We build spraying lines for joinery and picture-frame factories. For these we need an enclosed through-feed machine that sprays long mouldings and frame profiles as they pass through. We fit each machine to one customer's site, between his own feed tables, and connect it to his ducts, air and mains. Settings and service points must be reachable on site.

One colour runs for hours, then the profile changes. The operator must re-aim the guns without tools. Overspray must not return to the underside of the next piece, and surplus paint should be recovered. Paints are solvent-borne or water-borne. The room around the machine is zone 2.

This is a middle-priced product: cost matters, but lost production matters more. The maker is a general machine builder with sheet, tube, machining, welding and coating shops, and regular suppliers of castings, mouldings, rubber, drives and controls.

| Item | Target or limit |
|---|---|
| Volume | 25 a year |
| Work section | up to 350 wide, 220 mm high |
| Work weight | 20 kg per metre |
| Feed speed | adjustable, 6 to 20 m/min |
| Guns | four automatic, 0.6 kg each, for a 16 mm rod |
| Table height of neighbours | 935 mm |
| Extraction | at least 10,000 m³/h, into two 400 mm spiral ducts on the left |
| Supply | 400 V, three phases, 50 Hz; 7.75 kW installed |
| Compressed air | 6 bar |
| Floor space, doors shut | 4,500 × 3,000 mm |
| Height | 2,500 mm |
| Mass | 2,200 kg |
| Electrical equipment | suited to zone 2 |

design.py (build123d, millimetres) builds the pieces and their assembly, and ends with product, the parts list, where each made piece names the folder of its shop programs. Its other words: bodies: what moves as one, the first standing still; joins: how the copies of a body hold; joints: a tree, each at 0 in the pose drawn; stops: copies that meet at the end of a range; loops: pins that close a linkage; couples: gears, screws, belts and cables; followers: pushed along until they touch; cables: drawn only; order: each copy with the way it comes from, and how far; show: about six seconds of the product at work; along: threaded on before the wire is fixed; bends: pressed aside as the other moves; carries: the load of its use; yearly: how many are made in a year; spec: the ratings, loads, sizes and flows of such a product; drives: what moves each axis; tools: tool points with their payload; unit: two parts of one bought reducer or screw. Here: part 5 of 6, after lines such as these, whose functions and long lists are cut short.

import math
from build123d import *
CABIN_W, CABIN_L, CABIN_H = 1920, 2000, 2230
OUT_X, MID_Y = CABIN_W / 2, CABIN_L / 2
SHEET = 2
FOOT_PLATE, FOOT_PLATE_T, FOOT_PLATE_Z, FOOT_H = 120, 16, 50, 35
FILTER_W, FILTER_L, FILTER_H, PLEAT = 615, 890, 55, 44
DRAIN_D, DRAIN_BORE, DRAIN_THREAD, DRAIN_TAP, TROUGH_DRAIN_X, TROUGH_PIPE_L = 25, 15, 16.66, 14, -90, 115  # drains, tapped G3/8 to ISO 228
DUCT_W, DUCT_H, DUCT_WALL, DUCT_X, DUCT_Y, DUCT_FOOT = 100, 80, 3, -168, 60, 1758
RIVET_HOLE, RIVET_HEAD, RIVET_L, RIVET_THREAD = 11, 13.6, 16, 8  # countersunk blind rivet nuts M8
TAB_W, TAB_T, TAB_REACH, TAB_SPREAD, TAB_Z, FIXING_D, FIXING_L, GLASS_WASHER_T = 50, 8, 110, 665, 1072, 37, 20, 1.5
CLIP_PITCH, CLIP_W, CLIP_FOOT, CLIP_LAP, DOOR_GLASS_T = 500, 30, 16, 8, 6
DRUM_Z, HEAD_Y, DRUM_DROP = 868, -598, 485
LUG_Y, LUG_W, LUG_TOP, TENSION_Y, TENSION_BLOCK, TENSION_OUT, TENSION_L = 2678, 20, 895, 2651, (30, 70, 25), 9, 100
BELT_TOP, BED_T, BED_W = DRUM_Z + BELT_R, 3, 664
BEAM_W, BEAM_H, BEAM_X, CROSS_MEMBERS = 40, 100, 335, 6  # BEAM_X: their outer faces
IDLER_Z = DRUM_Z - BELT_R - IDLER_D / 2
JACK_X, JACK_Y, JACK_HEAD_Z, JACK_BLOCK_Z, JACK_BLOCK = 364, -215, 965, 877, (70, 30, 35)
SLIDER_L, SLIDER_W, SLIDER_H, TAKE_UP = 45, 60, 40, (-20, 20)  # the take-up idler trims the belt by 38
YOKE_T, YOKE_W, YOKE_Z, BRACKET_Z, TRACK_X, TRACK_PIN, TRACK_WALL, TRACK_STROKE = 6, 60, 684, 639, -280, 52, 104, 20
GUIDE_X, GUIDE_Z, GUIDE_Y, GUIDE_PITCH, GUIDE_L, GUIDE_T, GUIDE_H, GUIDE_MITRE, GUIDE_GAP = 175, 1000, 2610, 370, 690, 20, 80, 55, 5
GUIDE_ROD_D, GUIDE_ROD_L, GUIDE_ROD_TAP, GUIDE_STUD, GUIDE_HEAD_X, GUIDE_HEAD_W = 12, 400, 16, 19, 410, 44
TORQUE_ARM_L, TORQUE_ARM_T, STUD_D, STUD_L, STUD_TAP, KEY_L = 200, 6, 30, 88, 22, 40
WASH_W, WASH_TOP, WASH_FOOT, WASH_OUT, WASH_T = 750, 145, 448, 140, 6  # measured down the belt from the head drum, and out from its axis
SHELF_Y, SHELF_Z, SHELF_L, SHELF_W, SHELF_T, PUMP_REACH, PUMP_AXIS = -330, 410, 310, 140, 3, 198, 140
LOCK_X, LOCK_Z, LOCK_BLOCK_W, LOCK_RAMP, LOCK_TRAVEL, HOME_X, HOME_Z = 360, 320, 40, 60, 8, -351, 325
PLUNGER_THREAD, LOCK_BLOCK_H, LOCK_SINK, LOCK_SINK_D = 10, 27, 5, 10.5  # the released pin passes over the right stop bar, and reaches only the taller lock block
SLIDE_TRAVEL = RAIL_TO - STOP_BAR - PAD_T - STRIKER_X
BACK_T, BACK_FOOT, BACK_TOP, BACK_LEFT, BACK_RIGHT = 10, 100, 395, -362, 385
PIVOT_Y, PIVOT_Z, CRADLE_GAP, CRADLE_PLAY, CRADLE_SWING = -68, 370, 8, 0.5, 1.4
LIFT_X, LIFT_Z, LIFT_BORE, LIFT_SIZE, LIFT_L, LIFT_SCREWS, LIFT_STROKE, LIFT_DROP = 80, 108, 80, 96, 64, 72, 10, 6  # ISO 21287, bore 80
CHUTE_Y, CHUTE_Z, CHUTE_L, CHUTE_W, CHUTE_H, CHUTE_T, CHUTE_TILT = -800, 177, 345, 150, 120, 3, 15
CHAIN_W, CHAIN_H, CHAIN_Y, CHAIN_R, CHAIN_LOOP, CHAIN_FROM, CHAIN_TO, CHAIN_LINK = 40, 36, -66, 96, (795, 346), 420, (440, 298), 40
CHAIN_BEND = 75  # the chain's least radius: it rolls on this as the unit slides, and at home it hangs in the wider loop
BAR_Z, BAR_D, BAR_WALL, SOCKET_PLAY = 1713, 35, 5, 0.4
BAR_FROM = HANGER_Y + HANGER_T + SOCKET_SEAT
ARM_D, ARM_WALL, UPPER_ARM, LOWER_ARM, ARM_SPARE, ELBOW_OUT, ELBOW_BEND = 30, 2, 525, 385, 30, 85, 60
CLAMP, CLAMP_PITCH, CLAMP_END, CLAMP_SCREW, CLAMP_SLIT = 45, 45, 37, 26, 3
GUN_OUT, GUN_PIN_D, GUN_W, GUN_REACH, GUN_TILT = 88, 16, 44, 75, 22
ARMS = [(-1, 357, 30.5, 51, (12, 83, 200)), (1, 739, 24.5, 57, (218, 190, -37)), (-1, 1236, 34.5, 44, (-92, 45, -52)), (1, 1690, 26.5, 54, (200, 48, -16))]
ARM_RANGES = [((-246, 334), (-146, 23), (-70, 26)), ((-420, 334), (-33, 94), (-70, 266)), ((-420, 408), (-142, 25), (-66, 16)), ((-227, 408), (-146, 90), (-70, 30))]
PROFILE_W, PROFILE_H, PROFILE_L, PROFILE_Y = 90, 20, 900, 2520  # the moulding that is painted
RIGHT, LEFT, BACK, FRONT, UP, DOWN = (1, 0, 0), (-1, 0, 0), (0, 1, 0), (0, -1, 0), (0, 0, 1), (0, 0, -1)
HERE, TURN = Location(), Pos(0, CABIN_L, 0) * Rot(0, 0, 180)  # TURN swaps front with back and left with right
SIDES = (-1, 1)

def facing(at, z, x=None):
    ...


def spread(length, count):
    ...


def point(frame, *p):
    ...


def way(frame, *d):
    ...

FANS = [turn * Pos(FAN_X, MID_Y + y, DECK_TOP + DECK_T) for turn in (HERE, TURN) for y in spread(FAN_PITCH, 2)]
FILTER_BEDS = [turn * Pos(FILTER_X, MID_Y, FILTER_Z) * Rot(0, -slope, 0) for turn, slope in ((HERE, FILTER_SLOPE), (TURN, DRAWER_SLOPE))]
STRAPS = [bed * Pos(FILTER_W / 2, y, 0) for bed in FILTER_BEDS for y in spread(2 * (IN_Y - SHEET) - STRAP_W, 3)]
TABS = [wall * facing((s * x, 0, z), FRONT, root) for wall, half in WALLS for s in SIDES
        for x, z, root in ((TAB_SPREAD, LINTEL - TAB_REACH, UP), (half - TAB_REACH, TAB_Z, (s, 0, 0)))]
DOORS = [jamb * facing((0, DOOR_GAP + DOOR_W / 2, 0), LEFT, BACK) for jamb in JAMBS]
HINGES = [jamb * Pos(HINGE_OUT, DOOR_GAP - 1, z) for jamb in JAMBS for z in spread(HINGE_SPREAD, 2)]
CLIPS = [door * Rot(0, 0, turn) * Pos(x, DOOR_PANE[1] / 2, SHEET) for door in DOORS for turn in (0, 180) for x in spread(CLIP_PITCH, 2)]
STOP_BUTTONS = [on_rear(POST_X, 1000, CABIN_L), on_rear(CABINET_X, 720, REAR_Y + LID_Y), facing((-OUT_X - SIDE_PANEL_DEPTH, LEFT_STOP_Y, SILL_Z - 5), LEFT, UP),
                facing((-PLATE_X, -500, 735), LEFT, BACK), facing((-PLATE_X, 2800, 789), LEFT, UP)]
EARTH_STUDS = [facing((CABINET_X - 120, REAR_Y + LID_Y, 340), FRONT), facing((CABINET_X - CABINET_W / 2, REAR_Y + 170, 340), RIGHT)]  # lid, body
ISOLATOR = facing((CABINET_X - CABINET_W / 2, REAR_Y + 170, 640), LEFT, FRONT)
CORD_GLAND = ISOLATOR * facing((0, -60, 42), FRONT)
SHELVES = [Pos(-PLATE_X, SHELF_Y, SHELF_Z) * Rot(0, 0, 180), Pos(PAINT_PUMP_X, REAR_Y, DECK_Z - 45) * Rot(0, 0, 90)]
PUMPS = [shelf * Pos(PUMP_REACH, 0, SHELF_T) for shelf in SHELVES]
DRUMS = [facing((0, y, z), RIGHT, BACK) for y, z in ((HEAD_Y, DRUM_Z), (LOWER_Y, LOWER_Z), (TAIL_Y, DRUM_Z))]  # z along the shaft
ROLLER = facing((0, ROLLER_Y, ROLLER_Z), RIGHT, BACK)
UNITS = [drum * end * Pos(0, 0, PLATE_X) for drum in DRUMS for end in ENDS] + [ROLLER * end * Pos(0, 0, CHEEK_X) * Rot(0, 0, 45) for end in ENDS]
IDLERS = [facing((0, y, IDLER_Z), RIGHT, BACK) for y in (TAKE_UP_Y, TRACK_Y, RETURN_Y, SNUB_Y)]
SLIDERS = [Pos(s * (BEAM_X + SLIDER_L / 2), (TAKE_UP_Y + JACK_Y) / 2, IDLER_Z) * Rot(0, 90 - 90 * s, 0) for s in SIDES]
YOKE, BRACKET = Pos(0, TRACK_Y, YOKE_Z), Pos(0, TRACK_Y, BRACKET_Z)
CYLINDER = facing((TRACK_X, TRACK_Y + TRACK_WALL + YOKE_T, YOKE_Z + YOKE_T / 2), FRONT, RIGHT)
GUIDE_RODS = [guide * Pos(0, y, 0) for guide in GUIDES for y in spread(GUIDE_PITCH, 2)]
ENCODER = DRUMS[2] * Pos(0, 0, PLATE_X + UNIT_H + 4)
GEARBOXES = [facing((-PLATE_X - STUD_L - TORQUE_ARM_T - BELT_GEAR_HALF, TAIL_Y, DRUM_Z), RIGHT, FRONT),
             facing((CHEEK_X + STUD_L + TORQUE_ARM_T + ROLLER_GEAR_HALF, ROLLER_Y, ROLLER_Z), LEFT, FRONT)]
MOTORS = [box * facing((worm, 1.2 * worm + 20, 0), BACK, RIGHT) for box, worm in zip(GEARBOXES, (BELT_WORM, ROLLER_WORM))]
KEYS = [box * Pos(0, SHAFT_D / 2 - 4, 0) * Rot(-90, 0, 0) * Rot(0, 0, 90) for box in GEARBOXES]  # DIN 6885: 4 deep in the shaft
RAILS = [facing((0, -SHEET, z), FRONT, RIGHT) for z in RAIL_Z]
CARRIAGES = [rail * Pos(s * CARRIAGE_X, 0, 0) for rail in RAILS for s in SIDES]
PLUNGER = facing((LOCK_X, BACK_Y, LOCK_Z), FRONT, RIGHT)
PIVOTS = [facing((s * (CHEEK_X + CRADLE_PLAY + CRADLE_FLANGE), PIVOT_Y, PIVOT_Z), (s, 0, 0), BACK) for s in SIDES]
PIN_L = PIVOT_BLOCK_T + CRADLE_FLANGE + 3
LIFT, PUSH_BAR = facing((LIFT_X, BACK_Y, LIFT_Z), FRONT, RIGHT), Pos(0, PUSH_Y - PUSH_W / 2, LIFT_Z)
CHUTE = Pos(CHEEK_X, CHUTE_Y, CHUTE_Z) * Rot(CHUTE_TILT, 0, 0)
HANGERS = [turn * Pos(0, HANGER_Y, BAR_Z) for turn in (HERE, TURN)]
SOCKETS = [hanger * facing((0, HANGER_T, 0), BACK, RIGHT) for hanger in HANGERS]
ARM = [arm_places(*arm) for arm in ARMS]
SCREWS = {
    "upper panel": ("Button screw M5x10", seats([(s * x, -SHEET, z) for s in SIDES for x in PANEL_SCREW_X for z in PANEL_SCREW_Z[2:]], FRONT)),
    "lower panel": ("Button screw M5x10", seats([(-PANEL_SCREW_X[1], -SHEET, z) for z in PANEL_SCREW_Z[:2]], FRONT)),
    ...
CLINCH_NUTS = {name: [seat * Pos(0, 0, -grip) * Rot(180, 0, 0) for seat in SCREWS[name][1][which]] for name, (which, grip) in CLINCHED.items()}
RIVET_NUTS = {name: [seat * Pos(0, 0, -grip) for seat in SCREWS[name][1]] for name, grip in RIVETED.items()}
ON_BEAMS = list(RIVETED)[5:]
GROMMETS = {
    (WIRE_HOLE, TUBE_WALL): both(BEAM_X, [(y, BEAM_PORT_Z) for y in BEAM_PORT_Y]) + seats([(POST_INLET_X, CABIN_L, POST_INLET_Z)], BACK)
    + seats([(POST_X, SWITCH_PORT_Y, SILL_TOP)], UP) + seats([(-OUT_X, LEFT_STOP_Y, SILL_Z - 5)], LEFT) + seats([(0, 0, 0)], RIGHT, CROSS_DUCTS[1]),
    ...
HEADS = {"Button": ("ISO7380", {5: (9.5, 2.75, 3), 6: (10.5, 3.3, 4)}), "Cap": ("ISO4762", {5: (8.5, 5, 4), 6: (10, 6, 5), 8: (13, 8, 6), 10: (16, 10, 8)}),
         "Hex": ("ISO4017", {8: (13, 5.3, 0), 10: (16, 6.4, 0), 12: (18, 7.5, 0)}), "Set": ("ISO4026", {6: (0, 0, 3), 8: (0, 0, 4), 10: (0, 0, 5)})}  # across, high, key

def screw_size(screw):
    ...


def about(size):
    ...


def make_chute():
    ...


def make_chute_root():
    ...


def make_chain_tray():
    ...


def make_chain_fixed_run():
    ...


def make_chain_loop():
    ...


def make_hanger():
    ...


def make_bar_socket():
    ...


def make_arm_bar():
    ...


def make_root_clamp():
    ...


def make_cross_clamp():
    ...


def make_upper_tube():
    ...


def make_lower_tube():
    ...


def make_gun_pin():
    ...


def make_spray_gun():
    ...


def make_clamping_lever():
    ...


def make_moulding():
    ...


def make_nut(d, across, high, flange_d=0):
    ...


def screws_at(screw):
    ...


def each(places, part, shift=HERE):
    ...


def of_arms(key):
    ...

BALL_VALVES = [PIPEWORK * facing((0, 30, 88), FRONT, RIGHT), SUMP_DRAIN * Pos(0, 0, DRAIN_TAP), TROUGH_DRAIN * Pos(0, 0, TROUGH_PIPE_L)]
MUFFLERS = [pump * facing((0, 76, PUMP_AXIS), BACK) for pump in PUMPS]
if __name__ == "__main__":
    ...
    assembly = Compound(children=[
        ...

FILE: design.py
        CHUTE * Pos(0, CHUTE_W / 2, 0) * make_chute(),  # Chute-1
        CHUTE * Pos(0, CHUTE_W / 2, 0) * make_chute_root(),  # Chute root-1
        HERE * make_chain_tray(),  # Chain tray-1
        Pos(0, CHAIN_Y, 0) * make_chain_fixed_run(),  # Chain fixed run-1
        Pos(0, CHAIN_Y, 0) * make_chain_loop(),  # Chain loop-1
        *each(HANGERS, make_hanger(), facing((0, 0, 0), BACK, LEFT)),  # Hanger
        *each(SOCKETS, make_bar_socket()),  # Bar socket
        facing((0, BAR_FROM, BAR_Z), BACK) * make_arm_bar(),  # Arm bar-1
        *each(of_arms("clamps")[::3], make_root_clamp()),  # Root clamp
        *each([clamp for arm in ARM for clamp in arm["clamps"][1:]], make_cross_clamp()),  # Cross clamp
        *each(of_arms("upper"), make_upper_tube()),  # Upper tube
        *each(of_arms("lower"), make_lower_tube()),  # Lower tube
        *each(of_arms("pin"), make_gun_pin()),  # Gun pin
        *each(of_arms("gun"), make_spray_gun()),  # Spray gun
        *each(of_arms("levers"), make_clamping_lever()),  # Clamping lever
        *each(of_arms("nuts"), make_nut(8, 13, 8, 17.9)),  # Flange nut M8
        Pos(0, PROFILE_Y, BELT_TOP) * make_moulding(),  # Moulding-1
        *screws_at("Button screw M5x8"),  # Button screw M5x8
        *screws_at("Button screw M5x10"),  # Button screw M5x10
        *screws_at("Button screw M5x12"),  # Button screw M5x12
        *screws_at("Button screw M5x16"),  # Button screw M5x16
        *screws_at("Button screw M5x25"),  # Button screw M5x25
        *screws_at("Button screw M5x30"),  # Button screw M5x30
        *screws_at("Button screw M6x12"),  # Button screw M6x12
        *screws_at("Button screw M6x16"),  # Button screw M6x16
        *screws_at("Button screw M6x25"),  # Button screw M6x25
        *screws_at("Cap screw M5x16"),  # Cap screw M5x16
        *screws_at("Cap screw M5x20"),  # Cap screw M5x20
        *screws_at("Cap screw M5x30"),  # Cap screw M5x30
        *screws_at("Cap screw M5x40"),  # Cap screw M5x40
        *screws_at("Cap screw M6x20"),  # Cap screw M6x20
        *screws_at("Cap screw M8x20"),  # Cap screw M8x20
        *screws_at("Cap screw M8x25"),  # Cap screw M8x25
        *screws_at("Cap screw M8x30"),  # Cap screw M8x30
        *screws_at("Cap screw M8x40"),  # Cap screw M8x40
        *screws_at("Cap screw M8x45"),  # Cap screw M8x45
        *screws_at("Cap screw M10x65"),  # Cap screw M10x65
        *screws_at("Hex screw M8x16"),  # Hex screw M8x16
        *screws_at("Hex screw M8x20"),  # Hex screw M8x20
        *screws_at("Hex screw M8x25"),  # Hex screw M8x25
        *screws_at("Hex screw M8x30"),  # Hex screw M8x30
        *screws_at("Hex screw M10x20"),  # Hex screw M10x20
        *screws_at("Hex screw M10x25"),  # Hex screw M10x25
        *screws_at("Hex screw M12x220"),  # Hex screw M12x220
        *screws_at("Set screw M6x6"),  # Set screw M6x6
        *screws_at("Set screw M8x16"),  # Set screw M8x16
        *screws_at("Set screw M10x100"),  # Set screw M10x100
    ])


# ------------------------------------------------------------------ the product: pieces
def xyz(v):
    return [round(c, 5) + 0.0 for c in v]


def made(material, finish, *names, **more):
    return {name: {"folder": name.lower().replace(" ", "_").replace("-", "_"), "material": material, "finish": finish, **more} for name in names}


def bought(name, material, finish, grams=None, *threads, **more):
    return {"bought": name, "material": material, "finish": finish, **({"grams": grams} if grams else {}), **({"threads": list(threads)} if threads else {}), **more}


PITCHES = {5: 0.8, 6: 1, 8: 1.25, 10: 1.5, 12: 1.75, 16: 2}


def female(d, start, end, pitch=None):
    return {"male": False, "d": d, "pitch": pitch or PITCHES[d], "from": xyz(start), "to": xyz(end)}


def male(d, start, end, pitch=None):
    return {**female(d, start, end, pitch), "male": True}


def threads_for(own, name, which, start, end):
    """The tapped holes that a bought piece has for some screws of a set, between two depths below their seats."""
    return [female(screw_size(SCREWS[name][0])[0], *(point(own.inverse() * seat, 0, 0, -depth) for depth in (start, end))) for seat in SCREWS[name][1][which]]


S235, DC01, S304, AL = "mild steel S235", "steel DC01", "stainless steel 304", "aluminium 6061-T6"
WHITE, ZINC, STAINLESS, BLACK, MOTOR_GREY = "#e3e4e2 paint", "zinc steel", "stainless steel", "#151517 plastic", "#565d72 paint"
BELT_GEARMOTOR = "worm gearbox size 63, 25:1, with motor 400 V 0.75 kW 1400 rpm, Ex, with thermistors"
ROLLER_GEARMOTOR = "worm gearbox size 50, 50:1, with motor 400 V 0.37 kW 1370 rpm, Ex, with thermistors"
FAN_UNIT, PUMP_UNIT = "external-rotor fan motor 400 V 1.5 kW, Ex, with thermal contact, inlet ring with pressure tap, guard and non-sparking impeller 355", "air-driven diaphragm pump 1/2 inch, 50 l/min"
BEARING_UNIT, HINGE, INDEX_PLUNGER = "round flanged bearing unit UCFC205", "three-knuckle door hinge 80", "short index plunger M16x1.5, thread 10 long, pin 8, stroke 8"
AIR_CYLINDER, LAMP_UNIT, ENCODER_UNIT = "compact air cylinder ISO 21287 50x20 with clevis", "sealed LED lamp 230 V 36 W, Ex", "hollow-shaft encoder 24 V 1024 pulses, Ex"
LIFT_CYLINDER = "compact air cylinder ISO 21287 80x10 with swivel thrust pad"
CABLE_CHAIN = f"cable chain 40 x 36, radius {CHAIN_BEND}, with steel end brackets"
REGULATOR, GAUGE, STOP_BUTTON = "panel air regulator, neck M30x1.5, 0 to 6 bar", "panel pressure gauge 63, 0 to 6 bar", "emergency stop button in a box, 2 NC 24 V, Ex"
GROMMET_NAMES = ("Wire grommet", "Duct grommet", "Hose grommet", "Panel grommet", "Cabinet grommet", "Drop grommet", "Outlet grommet", "Tap grommet")

PIECES = {
    **made(S235, WHITE, "Front left post", "Front right post", "Rear left post", "Rear right post", "End base rail", "Front deck rail", "Rear deck rail", "Front sill", "Rear sill",
           "Front head rail", "Rear head rail", "Side rail", "Door sill", "Left sill", "Side deck rail", "Side head rail", "Rail beam", "Front wall bar", "Rear wall bar", "Bearer", "Ceiling bar",
           "Fan deck", "Filter ledge", "Filter strap", "Strike plate", "Duct beam", "Duct drop", "Duct cap", "Cross duct", "Glass tab", "Panel spacer", "Exhaust spigot",
           "Left beam", "Right beam", "Cross member"),
    **made(DC01, WHITE, "Floor sheet", "Liner", "Drip trough", "Upper front panel", "Lower front panel", "Rear panel", "Right panel", "Left panel", "Exhaust box", "End fascia", "Side fascia",
           "Roof sheet", "Door frame", "Regulator box", "Regulator cheek", "Regulator frame", "Regulator lid", "Front plenum wall", "Rear plenum wall", "Rear liner", "Drawer sill", "Filter hatch", "Hand cover", "Duct lid"),
    **made(S235, WHITE, "Trough pipe", threads=[female(DRAIN_THREAD, (0, 0, TROUGH_PIPE_L), (0, 0, TROUGH_PIPE_L - 11), 1.337)]),
    **made(S304, STAINLESS, "Drain socket", threads=[female(DRAIN_THREAD, (0, 0, DRAIN_TAP), (0, 0, 0), 1.337)]),
    **made(DC01, "#b9bcbc paint", "Cabinet body", "Cabinet floor", "Cabinet lid", "Cabinet lip", "Cabinet top", "Console hood", "Console gable"),
    **made("galvanised steel DX51D", ZINC, "Filter collector", "Chain tray", "Take-up guard", "Drum guard", "Slider hood"),
    **made(S235, ZINC, "Conveyor foot", "Head plate", "Tail plate", "Drum shell", "Drum disc", "Lagged shell", "Lagged disc", "Drum shaft", "Drive shaft", "Idler shell", "Idler axle", "Idler cap", "Axle spacer",
           "Jack block", "Snub bracket", "Tracking bracket", "Tracking pivot", "Tracking yoke", "Strip clamp", "Torque arm", "Torque stud", "Shaft spacer", "End washer",
           "Cover block", "Pump shelf", "Shelf root", "Lock block", "Striker", "Back plate", "Left cheek", "Right cheek", "Doctor hub", "Chute", "Chute root", "Hanger", "Mounting plate",
           "Tension block", "Yoke hub", "Pivot block", "Push bar"),
    **made(S235, WHITE, "Foot plate", threads=[female(16, (0, 0, FOOT_PLATE_T), (0, 0, 0))]), **made(S235, "blackened steel", "Stop bar"),
    **made(S235, ZINC, "Take-up slider", threads=[female(12, *[point(SLIDERS[1].inverse(), JACK_X, JACK_Y, IDLER_Z + z) for z in about(SLIDER_H)])]),
    **made(S235, "chrome", "Roller shell", "Roller disc", "Roller shaft"),
    **made(S304, STAINLESS, "Slider bed", "Edge cover", "Blade holder", "Scraper arm", "Gutter", "Spout", "Wash plate", "Wiper carrier", "Wiper bar", "Wash box end",
           "Drop pipe", "Link pipe", "End pipe", "Belt bar", "Sump", "Sump end", "Solvent bath", "Bath end", "Dryer bar", "Doctor bar", "Apron", "Arm bar", "Upper tube", "Lower tube", "Gun pin"),
    **made(S304, STAINLESS, "Guide rod", threads=[male(8, (0, 0, -3), (0, 0, -GUIDE_STUD))]),
    **made("stainless steel 420", STAINLESS, "Scraper blade"), **made("stainless spring steel 301", STAINLESS, "Doctor blade", flexible=True),
    **made(AL, "aluminium", "Bar socket", "Root clamp", "Cross clamp"),  # left bare, so that the guns are earthed through their arms
    **made("HDPE", "#4f9f86 plastic", "Edge strip"),
    **made("HDPE", "#d9e4de plastic", "Guide rail", threads=[female(8, (GUIDE_T, y, 0), (0, y, 0)) for y in spread(GUIDE_PITCH, 2)]),
    **made("rubber EPDM", "black rubber", "Wiper"),  # all wet rubber is EPDM, which bears water and the ketones and esters that wash the belt
    "Levelling foot": bought("levelling foot 80, stem M16 with hexagon socket", "steel", ZINC, 380, male(16, (0, 0, FOOT_H), (0, 0, 95))),
    "Fan frame": bought(FAN_UNIT, "steel", "#2b2d31 paint", 17000), "Fan impeller": bought(FAN_UNIT, "aluminium", "#2b2d31 paint", 7000),
    "Floor filter": bought("pleated paint-stop filter 606 x 880", "card", "#8f8570 paint", 600),
    "Ceiling filter": bought("ceiling filter panel F5, 876 x 916", "felt", "#6f8fc9 plastic", 900),  # polyester fleece on a wire grid
    "End pane": bought("toughened glass 8, notched and drilled", "glass", "clear"), "Side pane": bought("toughened glass 8, drilled", "glass", "clear"),
    "Door pane": bought("toughened glass 6", "glass", "clear"), "Glazing tape": bought("structural glazing tape 2", "foam", "#55585c plastic", 60),
    "Hazard strip": bought("hazard strip of soft PVC film with an adhesive edge", "PVC", "#e9e52c plastic", 15, flexible=True),
    "Panel seal": bought("self-adhesive foam gasket 16 x 18", "foam", "#2a2c30 plastic", 130), "Stop pad": bought("self-adhesive rubber buffer 100 x 24 x 20, 60 Shore A", "rubber NBR", "black rubber", 58),
    "Lid gasket": bought("self-adhesive closed-cell foam gasket 18 x 3", "foam", "#2a2c30 plastic", 18),
    "Glazing clip": bought("glazing clip and setting block for 6 mm glass, M5", "PA6", "#55585c plastic", 7, *threads_for(CLIPS[0], "glazing clip", slice(1), SHEET, 2 * SHEET + DOOR_GLASS_T + 3)),
    "Bath bung": bought("drain plug with a grip, for a 20 mm hole, 2 mm panel", "rubber EPDM", "black rubber", 9, flexible=True),
    "Floor plug": bought("blind rubber grommet for a 50 mm hole, 2 mm panel", "rubber", "black rubber", 9, flexible=True),
    "Glass washer": bought("glass washer 37 x 8.5 x 1.5", "PA6", "#e8e8e4 plastic", 3), "Glass bush": bought("flanged glass bush 22", "PA6", "#e8e8e4 plastic", 4),
    "Point fixing": bought("glass point fixing 37, M8", S304, STAINLESS, 55, male(8, (0, 0, 0), (0, 0, -FIXING_L))),
    "Hinge post leaf": bought(HINGE, "zinc", WHITE, 130), "Hinge door leaf": bought(HINGE, "zinc", WHITE, 100, *threads_for(HINGES[0], "door hinge", slice(2), SHEET, SHEET + 6)),
    "Handle": bought("bridge handle 179", "PA6-GF30", BLACK, 110),
    "Door switch": bought("inductive safety switch 24 V, Ex i, with magnetic catch 60 N, two doors", "PA6", "#3a3c40 plastic", 260),
    "Air manifold": bought("air manifold, inlet 14 and four outlets 8", "aluminium", "aluminium", 240),
    "Flow switch": bought("differential pressure switch 24 V, Ex i, 100 to 1000 Pa", "PA6", "#8b8e92 plastic", 160),
    "Regulator": bought(REGULATOR, "aluminium", BLACK, 230, male(30, (0, 0, 0), (0, 0, 13), 1.5)),
    "Regulator nut": bought("panel nut M30x1.5", "PA6", BLACK, 8, female(30, (0, 0, 11), (0, 0, 0), 1.5)),
    "Gauge": bought(GAUGE, S304, "chrome", 150, male(52, (0, 0, -1), (0, 0, -28), 1.5)),
    "Gauge nut": bought("panel nut M52x1.5", "PA6", BLACK, 9, female(52, (0, 0, -SHEET), (0, 0, -SHEET - 8), 1.5)),
    "Lamp body": bought(LAMP_UNIT, "aluminium", "#c9cbcb paint", 2400), "Lamp diffuser": bought(LAMP_UNIT, "PC", "clear", 600),
    "Touchscreen": bought("touchscreen panel 7 inch, 24 V 10 W, Ex, with gasket and fixing clip set", "ABS", "#2a2c30 plastic", 750),
    "DIN rail": bought("top-hat rail 35 x 7.5, EN 60715", "steel", ZINC, 115),
    "Terminal block": bought("row of 45 double-deck terminals 2.5 mm2 with 10 earth terminals, rail clip", "PA6", "#8b8e92 plastic", 850),
    "Inverter": bought("inverter 400 V 0.75 kW 2.2 A with safe torque off, rail clip", "ABS", "#3a3c40 plastic", 1100),
    "Power supply": bought("power supply 230 V to 24 V 5 A, rail clip", "aluminium", "aluminium", 600),
    "Circuit breaker": bought("circuit breaker 400 V, three poles, 16 A, rail clip", "PA6", "#d8d8d2 plastic", 330),
    "Contactor": bought("contactor 400 V 18 A, coil 24 V, rail clip", "PA6", "#4a4d52 plastic", 480),
    "Motor breaker": bought("motor-protective circuit breaker 400 V, 2.5 to 4 A, with signal contact, rail clip", "PA6", "#d8d8d2 plastic", 280),
    "Thermistor relay": bought("latching thermistor relay 24 V 2 W for Ex motors, rail clip", "PA6", "#4a4d52 plastic", 130),
    "Isolating barrier": bought("isolating switch amplifier 24 V 3 W, eight Ex i channels, rail clip", "PA6", "#2447b8 plastic", 280),
    "Purge unit": bought("Ex pz purge unit, 2 mbar, with relief valve and pressure switch 24 V", "aluminium", "#8b8e92 paint", 1100),
    "PLC": bought("PLC 24 V 12 W, 16 inputs with counter, 16 outputs, rail clip", "ABS", "#4a4d52 plastic", 480),
    "Safety relay": bought("safety relay 24 V 3 W, two channels, rail clip", "PA6", "#e0c522 plastic", 260),
    "Gland plate": bought("cable entry plate with twelve gripping grommets", "PA6", "#2a2c30 plastic", 140),
    "Stop button box": bought(STOP_BUTTON, "PC", "#e0c522 plastic", 150), "Stop button head": bought(STOP_BUTTON, "PC", "#c0281e plastic", 40),
    "Isolator": bought("main isolator in a box, 400 V 32 A, Ex", "PC", "#8b8e92 plastic", 420, female(25, *[point(ISOLATOR.inverse() * CORD_GLAND, 0, 0, z) for z in (0, -12)], 1.5)),
    "Cable gland": bought("cable gland M25 x 1.5, cable 9 to 17 mm, Ex", "PA6", "light grey", 20, male(25, (0, 0, 0), (0, 0, -10), 1.5)),
    "Supply plug": bought("mains plug IEC 60309, 400 V 32 A, five poles, Ex", "PA6", "#c0281e plastic", 270),
    "Clinch nut": {"bought": "CLINCH M5", "finish": ZINC}, "Earth stud": {"bought": "STUD M5x12", "finish": ZINC},
    "Rivet nut": bought("countersunk blind rivet nut M8, grip 3 to 5.5", "steel", ZINC, 6, female(8, (0, 0, RIVET_THREAD - RIVET_L), (0, 0, -RIVET_L))),
    **{name: bought(f"rubber grommet for a {hole} mm hole, {wall} mm panel", "rubber", "black rubber", round(hole / 7), flexible=True) for name, (hole, wall) in zip(GROMMET_NAMES, GROMMETS)},
    "Corner cap": bought("self-adhesive corner cap 30", "PVC", BLACK, 6),
    "Valve terminal": bought("valve terminal, Ex, eight solenoid valves 24 V 2 W, three regulators, two low-pressure switches", "aluminium", "aluminium", 2400),
    "Paint filter": bought("paint filter with fluid regulator and four outlets", S304, STAINLESS, 1900),
    "Air service unit": bought("air filter regulator G1/2 with pressure switch and dump valve 24 V 2 W, Ex", "aluminium", "#8b8e92 paint", 1100, female(20.96, (-45, 0, 38), (-31, 0, 38), 1.814)),
    "Bearing housing": bought(BEARING_UNIT, "cast iron", ZINC, 850),
    "Bearing ring": bought(BEARING_UNIT, "bearing steel 100Cr6", "steel", 105, *threads_for(UNITS[0], "bearing ring", slice(1), 1.5, 6)),
    "Belt": bought("antistatic polyolefin conveyor belt 610 x 2", "rubber", "#f1efe6 plastic", 11000),  # polyolefin on polyester fabric, tensioned to 1000 N
    "Lagging": bought("rubber lagging sleeve 130 x 120, 60 Shore A", "rubber EPDM", "black rubber", 1450),
    "Ball bearing inner": {"bought": "BEARING 6204"}, "Ball bearing outer": {"bought": "BEARING 6204"},
    "Pivot bush": bought("flanged plain bush 20 x 23", "phosphor bronze", "brass", 10), "Support washer": bought("support washer DIN 988 20 x 28 x 2", "spring steel", "steel", 5),
    "Circlip": bought("shaft circlip DIN 471 20 x 1.2, groove 19 x 1.3", "spring steel", "blackened steel", 1.3),
    "Cylinder body": bought(AIR_CYLINDER, "aluminium", "aluminium", 480, *threads_for(CYLINDER, "cylinder", slice(4), YOKE_T, 26)),
    "Cylinder rod": bought(AIR_CYLINDER, "steel", "chrome", 230), "Clevis pin": bought("clevis pin 10 with spring clip", "steel", ZINC, 18),
    "Guide bracket": bought("side guide bracket for a 12 rod", "PA6-GF30", BLACK, 240, female(8, (GUIDE_HEAD_X, 0, 22), (GUIDE_HEAD_X, 0, 5))),
    "Guide knob": bought("star knob 40, M8x20", "PA6", BLACK, 25, male(8, (0, 0, 0), (0, 0, -20))),
    "Photocell": bought("photoelectric sensor 24 V 1 W, Ex i, on a bracket", "ABS", "#2a2c30 plastic", 120),
    "Encoder body": bought(ENCODER_UNIT, "aluminium", "aluminium", 300), "Encoder hub": bought(ENCODER_UNIT, "steel", "steel", 120, *threads_for(ENCODER, "encoder hub", slice(1), 1.5, 6)),
    "Edge sensor": bought("air gap sensor, fork 8, for a belt's edge", "aluminium", "aluminium", 90),
    "Belt gear case": bought(BELT_GEARMOTOR, "aluminium", MOTOR_GREY, 4200, *threads_for(GEARBOXES[0], "torque arm", slice(4), TORQUE_ARM_T, 24)),
    "Belt worm wheel": bought(BELT_GEARMOTOR, "steel", "steel", 2000), "Belt motor": bought(BELT_GEARMOTOR, "aluminium", MOTOR_GREY, 8000), "Belt rotor": bought(BELT_GEARMOTOR, "steel", "steel", 3300),
    "Roller gear case": bought(ROLLER_GEARMOTOR, "aluminium", MOTOR_GREY, 2400, *threads_for(GEARBOXES[1], "torque arm", slice(4, 8), TORQUE_ARM_T, 24)),
    "Roller worm wheel": bought(ROLLER_GEARMOTOR, "steel", "steel", 1100), "Roller motor": bought(ROLLER_GEARMOTOR, "aluminium", MOTOR_GREY, 5000), "Roller rotor": bought(ROLLER_GEARMOTOR, "steel", "steel", 2200),

    "Key": bought("parallel key DIN 6885 8x7x40", "steel C45", "steel", 17), "Lock washer": bought("pair of wedge-lock washers for M8", "steel", ZINC, 1.5),
    "End seal": bought("push-on edge seal with lip and steel clip core, for 3 mm sheet", "rubber EPDM", "black rubber", 25),
    "Star knob": bought("star knob 63, M10x25", "PA6", BLACK, 70, male(10, (0, 0, 0), (0, 0, -25))),
    "Nozzle elbow": bought("flat-jet nozzle elbow M10x1 for 8 pipe, orifice 1", "brass", "chrome", 60, male(10, (0, 0, 0), (0, 0, -WASH_T - 5), 1)),
    "Drain elbow": bought("hose elbow M16x1.5 with clip", "brass", "chrome", 150, male(16, (0, 0, 0), (0, 0, -WASH_T - 5), 1.5)),
    "Manifold tee": bought("compression tee for 8 pipe", "brass", "chrome", 110), "Hose ferrule": bought("swaged hose end with 8 standpipe", S304, STAINLESS, 55),
    "Pump body": bought(PUMP_UNIT, "aluminium", "aluminium", 3000, *threads_for(PUMPS[0], "pump", slice(4), SHELF_T, 16), female(16, (0, 0, 245), (0, 0, 229), 1.5)),
    "Pump air motor": bought(PUMP_UNIT, "PP", BLACK, 800), "Pump air valve": bought(PUMP_UNIT, "PP", "#ecece8 plastic", 120, female(12, (0, 76, PUMP_AXIS), (0, 64, PUMP_AXIS), 1.5)),
    "Muffler": bought("air muffler M12x1.5", "PP", "#e8b818 plastic", 15, male(12, (0, 0, 0), (0, 0, -10), 1.5)),
    "Outlet pipe": bought("pump outlet tee with swan neck", S304, STAINLESS, 650, male(16, (0, 0, 0), (0, 0, -12), 1.5), female(16, (0, 112, 20), (0, 98, 20), 1.5), female(DRAIN_THREAD, (0, 30, 88), (0, 44, 88), 1.337)),
    "Ball valve": bought("ball valve G3/8 with lever", "brass", "chrome", 190, male(DRAIN_THREAD, (0, 0, 0), (0, 0, -10), 1.337)),
    "Ball valve lever": bought("ball valve G3/8 with lever", "steel", "#c0281e plastic", 30),
    "Strainer": bought("in-line strainer M16x1.5", "brass", "brass", 420, male(16, (0, 0, 0), (0, 0, -10), 1.5), female(16, (0, 0, 84), (0, 0, 71), 1.5)),
    "Mini valve": bought("mini ball valve M16x1.5", "brass", "chrome", 110, male(16, (0, 0, 0), (0, 0, -10), 1.5)), "Mini valve handle": bought("mini ball valve M16x1.5", "PA6", "#2447b8 plastic", 5),
    "Slide rail": bought("profile rail size 20 x 1300", "hardened shaft steel", "#8d8b88 steel", 2870),
    "Carriage": bought("ball carriage size 20 with wipers", "steel", "steel", 300, *threads_for(CARRIAGES[0], "carriage", slice(4), BACK_T, BACK_T + 9)),
    "Home switch": bought("inductive safety switch 24 V 1 W, Ex i", "PBT-GF30", "#2a2c30 plastic", 45),
    "Lift cylinder body": bought(LIFT_CYLINDER, "aluminium", "aluminium", 1050, *threads_for(LIFT, "lift", slice(4), BACK_T, 30)), "Lift cylinder rod": bought(LIFT_CYLINDER, "steel", "chrome", 380),
    "Cradle bush": bought("flanged plain bush 16 x 20 x 22", "phosphor bronze", "brass", 25),
    "Shoulder screw": bought("shoulder screw ISO 7379 16 x 25, M12", "steel", "blackened steel", 90, male(12, (0, 0, -PIN_L), (0, 0, -PIN_L - 18))),
    "Plunger body": bought(INDEX_PLUNGER, "steel", "blackened steel", 25, male(16, (0, 0, 0), (0, 0, -PLUNGER_THREAD), 1.5)), "Plunger pin": bought(INDEX_PLUNGER, "steel", BLACK, 30),
    "Chain fixed run": bought(CABLE_CHAIN, "PA6-GF30", BLACK, 260, *threads_for(Pos(0, CHAIN_Y, 0), "chain root", slice(2), SHEET, SHEET + 6)), "Chain loop": bought(CABLE_CHAIN, "PA6-GF30", BLACK, 480),
    "Spray gun": bought("low-pressure automatic spray gun for a 16 rod", "aluminium", "chrome", 620, female(8, (0, 0, GUN_W / 2), (0, 0, 7))),
    "Clamping lever": bought("clamping lever 63, M8x55", "zinc", "#151517 paint", 85, male(8, (0, 0, 0), (0, 0, -55))),
    "Flange nut M8": bought("flange nut ISO 4161 M8", "steel", ZINC, 7, female(8, (0, 0, 0), (0, 0, 8))),
    "Earth lock washer": bought("serrated lock washer DIN 6798 A 5.3", "spring steel", ZINC, 0.3),
    "Washer": bought("hardened washer DIN 6340 6.4 x 17 x 3", "steel C45", ZINC, 4.6), "Washer M8": {"bought": "ISO7089 M8", "finish": ZINC},
    "Moulding": bought("pine moulding 90 x 20", "pine", "pine", prop=True),
    **{f"Nut M{d}": {"bought": f"ISO4032 M{d}"} for d in (5, 6, 12, 16)},
    **{screw: {"bought": f"{HEADS[screw.split()[0]][0]} {screw.split()[-1]}", "finish": "blackened steel" if screw == SCREWS["rail"][0] else ZINC} for screw, _ in SCREWS.values()},
    "Set screw M10x100": bought("set screw DIN 913 M10x100", "steel", ZINC, 49, male(10, (0, 0, 0), (0, 0, -TENSION_L))),
}


# ------------------------------------------------------------------ the product: what moves as one, and what is joined
def one(*pieces):
    """The first copy of each of these pieces."""
    return [f"{piece}-1" for piece in pieces]


def some(piece, *numbers):
    return [f"{piece}-{k}" for k in numbers]


def run(piece, count, lot=0):
    """So many copies of a piece in a row: the first lot of them, or a later one."""
    return some(piece, *range(lot * count + 1, (lot + 1) * count + 1))


def screws(name, count=None, lot=0):
    """The copies of a set of screws, or one lot of so many of them."""
    screw, where = SCREWS[name]
    before = sum(len(others) for kind, others in list(SCREWS.values())[:list(SCREWS).index(name)] if kind == screw)
    count = count or len(where)
    return some(screw, *range(before + lot * count + 1, before + (lot + 1) * count + 1))


def clinch_nuts(name):
    before = sum(len(CLINCH_NUTS[other]) for other in list(CLINCH_NUTS)[:list(CLINCH_NUTS).index(name)])
    return some("Clinch nut", *range(before + 1, before + len(CLINCH_NUTS[name]) + 1))


def rivet_nuts(*names):
    first = {name: sum(len(RIVET_NUTS[other]) for other in list(RIVET_NUTS)[:k]) + 1 for k, name in enumerate(RIVET_NUTS)}
    return [copy for name in names for copy in some("Rivet nut", *range(first[name], first[name] + len(RIVET_NUTS[name])))]


def shared_out(kind, these, those):
    """The first equal share of these is joined to the first of those, and so on."""
    return [[a, those[k * len(those) // len(these)], kind] for k, a in enumerate(these)]


def joined(kind, these, those):
    return [[a, b, kind] for a in these for b in those]


def paired(kind, these, those):
    return [[a, b, kind] for a, b in zip(these, those)]


def drum_weldment(k):
    shell, discs = (some("Lagged shell", k), run("Lagged disc", 2, k - 1)) if k else (one("Drum shell"), run("Drum disc", 2))
    return [shell, discs, some("Drum shaft", k + 1) if k < 2 else one("Drive shaft")]


ROLLER_WELDMENT = [one("Roller shell"), run("Roller disc", 2), one("Roller shaft")]
WELDED_ROLLERS = [drum_weldment(k) for k in range(3)] + [ROLLER_WELDMENT]


def turning_with(k):
    return sum(WELDED_ROLLERS[k], []) + run("Bearing ring", 2, k) + screws("bearing ring", 2, k)


def hub_parts(k):
    return [f"{piece}-{k + 1}" for piece in ("Key", "Shaft spacer", "End washer", "Lock washer")] + screws("shaft end", 1, k)


def arm_bodies(k):
    n, levers, nuts = k + 1, run("Clamping lever", 6, k), run("Flange nut M8", 6, k)
    return {f"upper arm {n}": [f"Root clamp-{n}", f"Upper tube-{n}", f"Cross clamp-{2 * n - 1}", *levers[:4], *nuts[:4]], f"lower arm {n}": [f"Lower tube-{n}"],
            f"wrist {n}": [f"Cross clamp-{2 * n}", *levers[4:], *nuts[4:]], f"gun {n}": [f"Gun pin-{n}", f"Spray gun-{n}", *screws("gun", 1, k)]}


IDLER_NAMES = ("take-up idler", "tracking idler", "return idler", "snub idler")
BODIES = {
    "frame": one("Front left post"),
    **{f"door {k + 1}": [f"{piece}-{k + 1}" for piece in ("Door frame", "Strike plate", "Glazing tape", "Door pane")] + some("Handle", k + 3) + run("Hinge door leaf", 2, k) + run("Nut M6", 2, k)
       + run("Glazing clip", 4, k) + screws("glazing clip", 4, k) + screws("door hinge", 4, k) + screws("door handle", 2, k) for k in range(2)},
    **{f"fan {n}": some("Fan impeller", n) for n in range(1, 5)},
    "head drum": turning_with(0), "lower drum": turning_with(1) + ["Lagging-1"],
    "drive drum": turning_with(2) + ["Lagging-2"] + hub_parts(0) + screws("encoder hub") + one("Belt worm wheel", "Encoder hub"), "belt rotor": one("Belt rotor"),
    **{name: some("Idler shell", k + 1) + run("Idler cap", 2, k) + run("Ball bearing outer", 2, k) for k, name in enumerate(IDLER_NAMES)},
    "yoke": one("Tracking yoke", "Yoke hub", "Support washer") + run("Pivot bush", 2) + ["Belt bar-5", "Idler axle-2"] + screws("yoke bar") + run("Ball bearing inner", 2, 1) + run("Axle spacer", 2, 1) + screws("tracking axle"),
    "piston": one("Cylinder rod", "Clevis pin"),
    **{name: some("Guide rail", k + 1) + run("Guide rod", 2, k) + run("Washer", 2, k) + screws("guide stop", 2, k) for k, name in enumerate(("left guide", "right guide"))},
    "cleaner": one("Back plate", "Plunger body", "Chain loop", "Lift cylinder body") + run("Carriage", 4) + [copy for piece in ("Striker", "Stop pad", "Pivot block", "Cradle bush") for copy in run(piece, 2)]
    + [copy for name in ("carriage", "striker", "pivot block", "lift", "chain tip") for copy in screws(name)],
    "lift rod": one("Lift cylinder rod"),
    "cradle": one("Left cheek", "Right cheek", "Push bar", "Sump", "Drain socket", "Solvent bath", "Bath bung", "Dryer bar", "Doctor bar", "Doctor blade", "Apron", "Doctor hub", "Chute", "Chute root", "Roller gear case", "Roller motor")
    + run("Shoulder screw", 2) + run("Sump end", 2) + run("Bath end", 2) + ["Ball valve-2", "Ball valve lever-2", "Wiper-3", "Wiper bar-3"] + screws("wiper", 5, 2)
    + run("Bearing housing", 2, 3) + some("Torque arm", 2) + some("Torque stud", 2) + screws("bearing unit", 8, 3) + screws("torque arm", 4, 1) + screws("stud to arm", 1, 1) + screws("stud to plate", 1, 1)
    + [copy for name in ("push bar", "sump", "bath", "dryer bar", "chute", "doctor hub", "hub flange", "doctor bar", "doctor blade", "apron") for copy in screws(name)],
    "lock pin": one("Plunger pin"), "roller": turning_with(3) + hub_parts(1) + one("Roller worm wheel"), "roller rotor": one("Roller rotor"),
    **{name: copies for k in range(4) for name, copies in arm_bodies(k).items()},
    "work": one("Moulding"),
}

POST_NAMES = one("Front left post", "Front right post", "Rear left post", "Rear right post")
HEAD_RAILS = one("Front head rail", "Rear head rail")
TAB_ROOTS = [HEAD_RAILS[0], POST_NAMES[0], HEAD_RAILS[0], POST_NAMES[1], HEAD_RAILS[1], POST_NAMES[3], HEAD_RAILS[1], POST_NAMES[2], "Side head rail-2", POST_NAMES[2], "Side head rail-2", POST_NAMES[0]]
RAIL_DEVICES = [one("Terminal block"), run("Inverter", 2) + one("Power supply"), run("Circuit breaker", 3) + run("Contactor", 2), run("Motor breaker", 4) + run("Thermistor relay", 2),
                one("PLC", "Safety relay", "Isolating barrier")]
LINERS, PLENUM_WALLS = one("Liner", "Rear liner"), one("Front plenum wall", "Rear plenum wall")
RIVETED_INTO = {"fan": run("Fan deck", 2), "lamp": one("Duct beam"), "hanger": HEAD_RAILS, "foot to sill": one("Rear sill", "Front sill", "Front sill", "Rear sill"), "rear shelf": one("Rear deck rail"),
                **{name: one("Left beam", "Right beam") for name in ON_BEAMS}}
JOINS = [
    *joined("weld", one("End base rail", "Front deck rail", "Front sill", "Front head rail", "Rail beam", "Front wall bar"), POST_NAMES[:2]),
    *joined("weld", some("End base rail", 2) + one("Rear deck rail", "Rear sill", "Rear head rail", "Rear wall bar"), POST_NAMES[2:]),
    *joined("weld", one("Side rail", "Side deck rail", "Door sill", "Side head rail"), POST_NAMES[1::2]),
    *joined("weld", ["Side rail-2", "Left sill-1", "Side deck rail-2", "Side head rail-2"], POST_NAMES[::2]),
    *joined("weld", ["Bearer-1"], run("End base rail", 2) + run("Floor sheet", 2)), *joined("weld", ["Bearer-2"], one("Front deck rail", "Rear deck rail") + run("Fan deck", 2)),
    *joined("weld", ["Bearer-3"], HEAD_RAILS + run("Ceiling bar", 2)), *paired("weld", run("Ceiling bar", 2), run("Side head rail", 2)),
    *paired("weld", run("Floor sheet", 2), run("Side rail", 2)), *paired("weld", run("Fan deck", 2), run("Side deck rail", 2)),
    *joined("weld", run("Foot plate", 3), ["Side rail-1"]), *joined("weld", run("Foot plate", 3, 1), ["Side rail-2"]),
    *paired("weld", LINERS, one("Front sill", "Rear sill")), *joined("weld", LINERS, run("Filter ledge", 4) + one("Drip trough")), ["Trough pipe-1", "Rear liner-1", "weld"],
    *joined("weld", PLENUM_WALLS, run("Floor sheet", 2)), *paired("weld", PLENUM_WALLS * 3, one("Front deck rail", "Rear deck rail") + POST_NAMES[::2] + POST_NAMES[1::2]),
    *[join for k in range(2) for join in joined("weld", run("Filter strap", 3, k), run("Filter ledge", 2, k))], *joined("weld", some("Filter ledge", 1, 3), one("Drip trough")),
    *paired("weld", some("Filter ledge", 2, 4), one("Door sill", "Drawer sill")), *joined("weld", one("Drawer sill"), POST_NAMES[::2]), *paired("weld", run("Strike plate", 2), run("Door frame", 2)),
    *[join for others in (HEAD_RAILS, run("Duct cap", 2), run("Cross duct", 2), one("Duct beam") * 2) for join in paired("weld", run("Duct drop", 2), others)],
    *paired("weld", run("Cross duct", 2), POST_NAMES[::2]), *paired("weld", run("Glass tab", 12), TAB_ROOTS),
    *joined("weld", run("Panel spacer", 6), one("Right panel")), *joined("weld", run("Panel spacer", 6, 1) + one("Exhaust box"), one("Left panel")), *joined("weld", run("Exhaust spigot", 2), one("Exhaust box")),
    *joined("weld", run("Panel spacer", 4, 3), one("Mounting plate")), *joined("weld", run("End fascia", 2), run("Side fascia", 2)), *joined("weld", one("Regulator cheek", "Regulator frame"), one("Regulator box")),
    *joined("weld", one("Cabinet floor", "Cabinet top") + run("Cabinet lip", 2), one("Cabinet body")), *paired("weld", run("Cabinet lip", 2), one("Cabinet floor", "Cabinet top")),
    *joined("weld", run("Console gable", 2), one("Cabinet top", "Console hood")), ["Console hood-1", "Cabinet top-1", "weld"],
    *joined("weld", run("Cross member", CROSS_MEMBERS), one("Left beam", "Right beam")), ["Tracking pivot-1", "Tracking bracket-1", "weld"], ["Yoke hub-1", "Tracking yoke-1", "weld"],
    *[join for shell, discs, shaft_copy in WELDED_ROLLERS for join in joined("weld", discs, shell + shaft_copy)],
    *joined("weld", run("Scraper arm", 2) + one("Spout"), one("Blade holder")), *joined("weld", run("Wiper carrier", 2) + run("Wash box end", 2), one("Wash plate")),
    *joined("weld", run("Sump end", 2) + one("Drain socket"), one("Sump")), *joined("weld", run("Bath end", 2), one("Solvent bath")), *paired("weld", run("Shelf root", 2) + one("Chute root"), run("Pump shelf", 2) + one("Chute")),
    *shared_out("press", run("Idler cap", 8), run("Idler shell", 4)), *paired("press", run("Ball bearing outer", 8), run("Idler cap", 8)),
    # A rivet nut is set by folding its neck behind the wall
    *[join for name, walls in RIVETED_INTO.items() for join in shared_out("crimp", rivet_nuts(name), walls)],
    *paired("press", clinch_nuts("roof"), some("End fascia", 1, 1, 1) + some("Side fascia", 2, 1) + some("End fascia", 2, 2, 2) + some("Side fascia", 1, 2)),
    *paired("press", clinch_nuts("cabinet lid"), one("Cabinet body") * 10 + run("Cabinet lip", 2)),
    *[join for name, piece in (("isolator", "Cabinet body"), ("purge unit", "Cabinet body"), ("gland plate", "Cabinet floor"), ("hatch", "Drawer sill"), ("box lid", "Regulator frame"), ("guard", "Take-up guard"))
      for join in joined("press", clinch_nuts(name), one(piece))],
    *shared_out("press", clinch_nuts("stop button"), one("Cabinet lid", "Left panel")), *paired("press", run("Earth stud", 2), one("Cabinet lid", "Cabinet body")),
    *paired("glue", run("Lagging", 2) + run("Panel seal", 2) + run("Stop pad", 2) + one("Lid gasket"), run("Lagged shell", 2) + one("Right panel", "Left panel") + run("Striker", 2) + one("Cabinet lid")),
    *paired("clamp", run("End seal", 2), run("Wash box end", 2)),
    *[join for k in range(2) for join in joined("glue", run("Corner cap", 2, k), some("Edge cover", k + 1))],
    *paired("press", run("Pivot bush", 2) + run("Cradle bush", 2), one("Tracking yoke", "Yoke hub") + run("Pivot block", 2)),
    ["Circlip-1", "Tracking pivot-1", "snap"], ["Clevis pin-1", "Cylinder rod-1", "clamp"],  # the pin's spring clip is not drawn
    *paired("glue", run("Hazard strip", 2), run("End pane", 2)), *paired("glue", run("Glazing tape", 2) * 2, run("Door frame", 2) + run("Door pane", 2)),
    *paired("rests", run("Floor filter", 4), run("Filter collector", 4)), *joined("rests", run("Ceiling filter", 4), ["Bearer-3"]),
    *paired("rests", run("Ceiling filter", 4) * 2, some("Side head rail", 2, 2, 1, 1) + some("Ceiling bar", 2, 2, 1, 1)),
    *[join for k in range(2) for join in joined("rests", run("Filter collector", 2, k), run("Filter ledge", 2, k))],
    # These hold by their own spring feet and screw clips, which are not drawn
    *[join for k, devices in enumerate(RAIL_DEVICES) for join in joined("clamp", devices, some("DIN rail", k + 1))], ["Touchscreen-1", "Console hood-1", "clamp"],
    # The fittings' nuts press olives onto the pipes, and come undone
    *paired("crimp", run("Drop pipe", 2) * 2, run("Manifold tee", 2) + run("Nozzle elbow", 2)), *joined("crimp", one("Link pipe"), run("Manifold tee", 2)), *joined("crimp", one("End pipe"), ["Manifold tee-2", "Nozzle elbow-3"]),
    ["Hose ferrule-1", "Manifold tee-1", "crimp"],
    *[[f"Upper tube-{n}", clamp, "clamp"] for n in range(1, 5) for clamp in (f"Root clamp-{n}", f"Cross clamp-{2 * n - 1}")],
]


# ------------------------------------------------------------------ the product: axes
def hinge(name, on, moves, place, **more):
    """A hinge about the z of a place."""
    return {"name": name, "type": "hinge", "on": on, "moves": moves, "at": xyz(place.position), "axis": xyz(way(place, *UP)), **more}


def slide(name, on, moves, at, axis, travel, **more):
    return {"name": name, "type": "slide", "on": on, "moves": moves, "at": xyz(at), "axis": xyz(axis), "range": list(travel), **more}


def arm_joints(k):
    """A slack clamp also lets each tube slide and roll in it, and the hoses allow swivel and tilt half a turn each way; only the aiming moves are listed"""
    n, (root, elbow, wrist), (shift, swing, fold) = k + 1, ARM[k]["clamps"], ARM_RANGES[k]
    lift = (0, -ARMS[k][0], 0)  # a positive turn lifts the upper tube
    return [hinge(f"root {n}", "frame", f"upper arm {n}", facing(root.position, lift), type="turn-slide", range={"slide": list(shift), "turn": list(swing)}, holds_by=[f"Root clamp-{n}", "Arm bar-1"]),
            hinge(f"elbow {n}", f"upper arm {n}", f"lower arm {n}", facing(elbow.position, lift), range=list(fold), holds_by=[f"Cross clamp-{2 * n - 1}", f"Lower tube-{n}"]),
            hinge(f"swivel {n}", f"lower arm {n}", f"wrist {n}", wrist * facing((0, 0, -CLAMP_PITCH), LEFT), holds_by=[f"Cross clamp-{2 * n}", f"Lower tube-{n}"]),
            hinge(f"tilt {n}", f"wrist {n}", f"gun {n}", facing(wrist.position, BACK), type="turn-slide", range={"slide": [(GUN_W + CLAMP) / 2 - GUN_OUT, ARM_SPARE + CLAMP / 2]}, comes_out=True, holds_by=[f"Cross clamp-{2 * n}", f"Gun pin-{n}"])]


GUIDE_IN = GUIDE_X + GUIDE_T + GUIDE_ROD_L - GUIDE_HEAD_X - GUIDE_HEAD_W / 2
GUIDE_OUT = GUIDE_HEAD_X - GUIDE_HEAD_W / 2 - GUIDE_X - GUIDE_T
JOINTS = [
    hinge("belt", "frame", "drive drum", DRUMS[2]), hinge("belt rotor", "frame", "belt rotor", MOTORS[0]),
    hinge("head drum", "frame", "head drum", DRUMS[0]), hinge("lower drum", "frame", "lower drum", DRUMS[1]),
    hinge("take-up idler", "frame", "take-up idler", IDLERS[0]), hinge("return idler", "frame", "return idler", IDLERS[2]), hinge("snub idler", "frame", "snub idler", IDLERS[3]),
    slide("centring", "frame", "piston", CYLINDER.position, FRONT, about(TRACK_STROKE)),
    hinge("yoke", "frame", "yoke", YOKE), hinge("tracking idler", "yoke", "tracking idler", IDLERS[1]),
    slide("cleaner", "frame", "cleaner", RAILS[1].position, RIGHT, (0, SLIDE_TRAVEL), after={"roller lift": -LIFT_DROP, "lock pin": LOCK_TRAVEL}),  # the three hoses that hang into its pans are lifted out first
    slide("lock pin", "cleaner", "lock pin", PLUNGER.position, FRONT, (0, LOCK_TRAVEL), holds_by=one("Plunger body", "Plunger pin")),
    slide("roller lift", "cleaner", "lift rod", LIFT.position, FRONT, (-LIFT_DROP, 0)),  # the rest of its stroke is kept for wear
    hinge("cradle", "cleaner", "cradle", PIVOTS[1], range=[0, CRADLE_SWING]),
    hinge("roller", "cradle", "roller", ROLLER), hinge("roller rotor", "cradle", "roller rotor", MOTORS[1]),
    *[hinge(f"fan {k + 1}", "frame", f"fan {k + 1}", fan) for k, fan in enumerate(FANS)],
    *[hinge(f"door {k + 1}", "frame", f"door {k + 1}", HINGES[2 * k] * Rot(180, 0, 0), range=[0, swing], holds_by=["Door switch-1", f"Strike plate-{k + 1}"]) for k, swing in enumerate((100, 185))],
    # Each guide has two rods, and a knob holds each
    *[slide(name, "frame", name, GUIDE_RODS[2 * k].position, (SIDES[k], 0, 0), (-GUIDE_IN, GUIDE_OUT), holds_by=[f"Guide knob-{2 * k + 1}", f"Guide rod-{2 * k + 1}"]) for k, name in enumerate(("left guide", "right guide"))],
    *[joint for k in range(4) for joint in arm_joints(k)],
    slide("feed", "frame", "work", (0, PROFILE_Y, BELT_TOP), FRONT, (0, PROFILE_Y - HEAD_Y - PROFILE_L / 2), loose=True),  # the belt carries the moulding by friction
]


# ------------------------------------------------------------------ the product: order of assembly
def put(copies, toward, travel, *onward):
    """These copies come from this side; onward: the earlier moves of their way in, from the last to the first."""
    return [{"put": copies, "path": [xyz(Vector(toward) * travel), *map(xyz, onward)]} if onward else {"put": copies, "from": xyz(toward), "travel": round(travel)}]


def fit(copies, places, travel, along=UP):
    """Each copy comes along a way of its own place; those that come the same way share a step."""
    steps = {}
    for copy, place in zip(copies, places):
        steps.setdefault(tuple(xyz(way(place, *along))), []).append(copy)
    return [step for toward, names in steps.items() for step in put(names, toward, travel)]


def drive(*sets, count=None, lot=0):
    """Steps that drive these sets of screws, or one lot of each."""
    return [step for name in sets for step in fit(screws(name, count, lot), SCREWS[name][1][lot * (count or 0):], screw_size(SCREWS[name][0])[1] + 2)]


def reach_in(name, *onward):
    """Steps that bring the screws of a set one by one to seats inside the product; onward moves are in each seat's own axes or, as vectors, in the product's."""
    length = screw_size(SCREWS[name][0])[1] + 2
    return [step for copy, seat in zip(screws(name), SCREWS[name][1]) for step in put([copy], way(seat, *UP), length, *[move if isinstance(move, Vector) else way(seat, *move) for move in onward])]


def aside(name, steps, toward, travel, *onward):
    """What these steps build on the bench goes in as one."""
    return [{"group": name, "steps": steps}, *put([f"@{name}"], toward, travel, *onward)]


def press_nuts(name, *onward, which=slice(None)):
    """Self-clinching nuts are pressed into the far face of their sheet."""
    return [step for copy, place in zip(clinch_nuts(name)[which], CLINCH_NUTS[name][which]) for step in put([copy], way(place, *UP), 10, *onward)]


def set_nuts(*names):
    """Rivet nuts are set from outside, after coating."""
    return fit(rivet_nuts(*names), [place for name in names for place in RIVET_NUTS[name]], RIVET_L + 2)


def line_holes(k, *numbers):
    """Pushes these copies of the k-th kind of grommet into their holes."""
    places = list(GROMMETS.values())[k]
    return fit(some(GROMMET_NAMES[k], *numbers), [places[n - 1] for n in numbers], 10)


def start(*copies):
    return [{"put": list(copies)}]


def from_both_sides(copies, travel):
    return put(copies[:1], LEFT, travel) + put(copies[1:], RIGHT, travel)


def welded_roller(k):
    shell, discs, shaft_copy = WELDED_ROLLERS[k]
    return start(*shaft_copy) + from_both_sides(discs, 260) + put(shell, RIGHT, 800) + (put(some("Lagging", k), RIGHT, 800) if k in (1, 2) else [])


def ball_valve(k):
    return fit([f"Ball valve-{k + 1}", f"Ball valve lever-{k + 1}"], [BALL_VALVES[k]] * 2, 12)


def wet_pan(floor, end, name, lift, drain):
    return aside(name, start(f"{floor}-1") + from_both_sides(run(end, 2), 10) + drain, DOWN, 150) + reach_in(name, Vector(0, 0, lift))


def bearing_units(k):
    steps = [step for n in (2 * k + 1, 2 * k + 2) for step in put([f"Bearing housing-{n}", f"Bearing ring-{n}"], way(UNITS[n - 1], *UP), 240)]
    return steps + drive("bearing unit", count=8, lot=k) + drive("bearing ring", count=2, lot=k)


def idler(k):
    steps = start(f"Idler shell-{k + 1}") + from_both_sides(run("Idler cap", 2, k), 30) + put(some("Idler axle", k + 1), RIGHT, 680)
    for n, side in zip((2 * k + 1, 2 * k + 2), (LEFT, RIGHT)):
        steps += put([f"Ball bearing inner-{n}", f"Ball bearing outer-{n}"], side, 40)
    return steps + from_both_sides(run("Axle spacer", 2, k), 20)


def gearmotor(k, name):
    out = way(GEARBOXES[k], *DOWN)
    unit = start(*one(f"{name} gear case", f"{name} worm wheel", f"{name} motor", f"{name} rotor"))
    unit += put(some("Torque arm", k + 1), -out, 10) + drive("torque arm", count=4, lot=k) + put(some("Torque stud", k + 1), -out, 10) + drive("stud to arm", count=1, lot=k)
    steps = put(some("Shaft spacer", k + 1), out, 180) + put(some("Key", k + 1), way(KEYS[k], *UP), 10) + aside(f"{name.lower()} gearmotor", unit, out, 130)
    return steps + drive("stud to plate", count=1, lot=k) + put(some("End washer", k + 1), out, 10) + put(some("Lock washer", k + 1), out, 10) + drive("shaft end", count=1, lot=k)


def pump(k):
    n = k + 1
    steps = start(f"Pump body-{n}", f"Pump air motor-{n}", f"Pump air valve-{n}") + fit([f"Muffler-{n}"], MUFFLERS[k:], 15)
    steps += aside(f"shelf {n}", start(f"Pump shelf-{n}") + put([f"Shelf root-{n}"], way(SHELVES[k], *LEFT), 10), DOWN, 80) + drive("pump", count=4, lot=k)
    return aside(f"pump {n}", steps, way(SHELVES[k], *RIGHT), 100) + drive(("shelf", "rear shelf")[k])


def stop_bar(k):
    return put([f"Stop bar-{k + 1}"], FRONT, 30) + drive("stop bar", count=2, lot=k)


def stop_button(k):
    return put([f"Stop button box-{k + 1}", f"Stop button head-{k + 1}"], way(STOP_BUTTONS[k], *UP), 10) + drive("stop button", count=2, lot=k)


def through_hand_hole(k, n, hole):
    """The n-th copy of the k-th kind of grommet goes into its tube by this hand hole."""
    seat = list(GROMMETS.values())[k][n - 1]
    lifted, inside = point(seat, 0, 0, 20), point(hole, 0, 0, -DUCT_H / 2)
    return put(some(GROMMET_NAMES[k], n), way(seat, *UP), 20, inside - lifted, way(hole, 0, 0, DUCT_W))


def filter_tray(n):
    """A filter in its collector: the right ones come in by the doors, the left ones by the hatch."""
    bed = FILTER_BEDS[n > 2]
    tray = start(f"Filter collector-{n}") + put([f"Floor filter-{n}"], way(bed, *UP), FILTER_H + 5)
    return aside(f"filter {n}", tray, way(bed, *RIGHT), 760) if n > 2 else aside(f"filter {n}", tray, way(bed, *UP), 220, (OUT_X, 0, 0))


def door(k):
    n, inward = k + 1, way(DOORS[k], *UP)
    steps = start(f"Door frame-{n}") + put([f"Strike plate-{n}"], inward, 30) + put([f"Glazing tape-{n}"], inward, 30) + put([f"Door pane-{n}"], inward, 30) + put([f"Handle-{n + 2}"], -inward, 20)
    steps += drive("door handle", count=2, lot=k) + put(run("Nut M6", 2, k), inward, 25) + put(run("Glazing clip", 4, k), inward, 30) + drive("glazing clip", count=4, lot=k)
    for leaf in (2 * k + 1, 2 * k + 2):
        steps += put([f"Hinge post leaf-{leaf}", f"Hinge door leaf-{leaf}"], -inward, 90)
    return aside(f"door {n}", steps + drive("door hinge", count=4, lot=k), RIGHT, 100)


def earth_stud(k):
    return fit([f"Earth stud-{k + 1}"], EARTH_STUDS[k:], 14, DOWN) + fit([f"Earth lock washer-{k + 1}"], EARTH_STUDS[k:], 14) + fit([f"Nut M5-{k + 1}"], EARTH_STUDS[k:], 14)


def levers(k, first, count):
    numbers = range(6 * k + first + 1, 6 * k + first + count + 1)
    return [step for n in numbers for step in fit([f"Clamping lever-{n}"], of_arms("levers")[n - 1:], 57) + fit([f"Flange nut M8-{n}"], of_arms("nuts")[n - 1:], 12)]


def root_clamp(k, end):
    return aside(f"root clamp {k + 1}", start(f"Root clamp-{k + 1}") + levers(k, 0, 2), end, 800)


def arm(k):
    n, places = k + 1, ARM[k]
    out, down = way(places["upper"], *UP), way(places["lower"], *UP)
    steps = start(f"Upper tube-{n}") + put([f"Cross clamp-{2 * n - 1}"], out, 60) + put([f"Lower tube-{n}"], FRONT, 60) + levers(k, 2, 2) + put([f"Cross clamp-{2 * n}"], down, 60)
    steps += put([f"Gun pin-{n}"], BACK, 60) + levers(k, 4, 2) + put([f"Spray gun-{n}"], BACK, 50) + drive("gun", count=1, lot=k)
    return aside(f"arm {n}", steps, out, 200, (ARMS[k][0] * CABIN_W / 2, 0, 0))


HIGH_UP = CABIN_H + 100
FRAME_STEPS = [
    *start(*POST_NAMES), *put(run("End base rail", 2), UP, HIGH_UP), *put(run("Side rail", 2), UP, HIGH_UP), *put(run("Foot plate", 6) + ["Bearer-1"], UP, HIGH_UP),
    *put(run("Floor sheet", 2) + one("Rail beam"), UP, HIGH_UP), *put(one("Front deck rail", "Rear deck rail"), UP, HIGH_UP), *put(PLENUM_WALLS, UP, HIGH_UP), *put(run("Side deck rail", 2) + ["Bearer-2"], UP, HIGH_UP),
    *put(run("Fan deck", 2) + one("Front wall bar", "Rear wall bar"), UP, HIGH_UP), *put(one("Front sill", "Rear sill"), UP, HIGH_UP), *put(LINERS, UP, HIGH_UP), *put(one("Trough pipe"), BACK, 120),
    *aside("drawer sill", start("Drawer sill-1") + press_nuts("hatch"), UP, HIGH_UP), *put(run("Filter ledge", 4), UP, HIGH_UP), *put(one("Door sill", "Left sill"), UP, HIGH_UP),
    *fit(run("Filter strap", 6), STRAPS, 40), *put(one("Drip trough"), UP, HIGH_UP),
    *put(run("Cross duct", 2), UP, 300), *put(run("Duct drop", 2), UP, 400),
    *put(run("Duct cap", 2), DOWN, 50), *put(one("Duct beam"), UP, 400), *put(HEAD_RAILS, UP, 200), *put(run("Side head rail", 2) + ["Bearer-3"], UP, 200), *put(run("Ceiling bar", 2), UP, 200),
    *fit(run("Glass tab", 12), TABS, 60), *put(run("Levelling foot", 6), DOWN, 100),
    *[step for piece, lift in (("Nut M16", 130), ("Floor plug", 60)) for k, side in enumerate((1, -1)) for step in put(run(piece, 3, k), UP, lift, (side * 300, 0, 0))],
    *put(rivet_nuts("fan"), UP, HIGH_UP), *put(rivet_nuts("lamp"), DOWN, 300, (-OUT_X, 0, 0)), *set_nuts("hanger", "foot to sill", "rear shelf"),
]
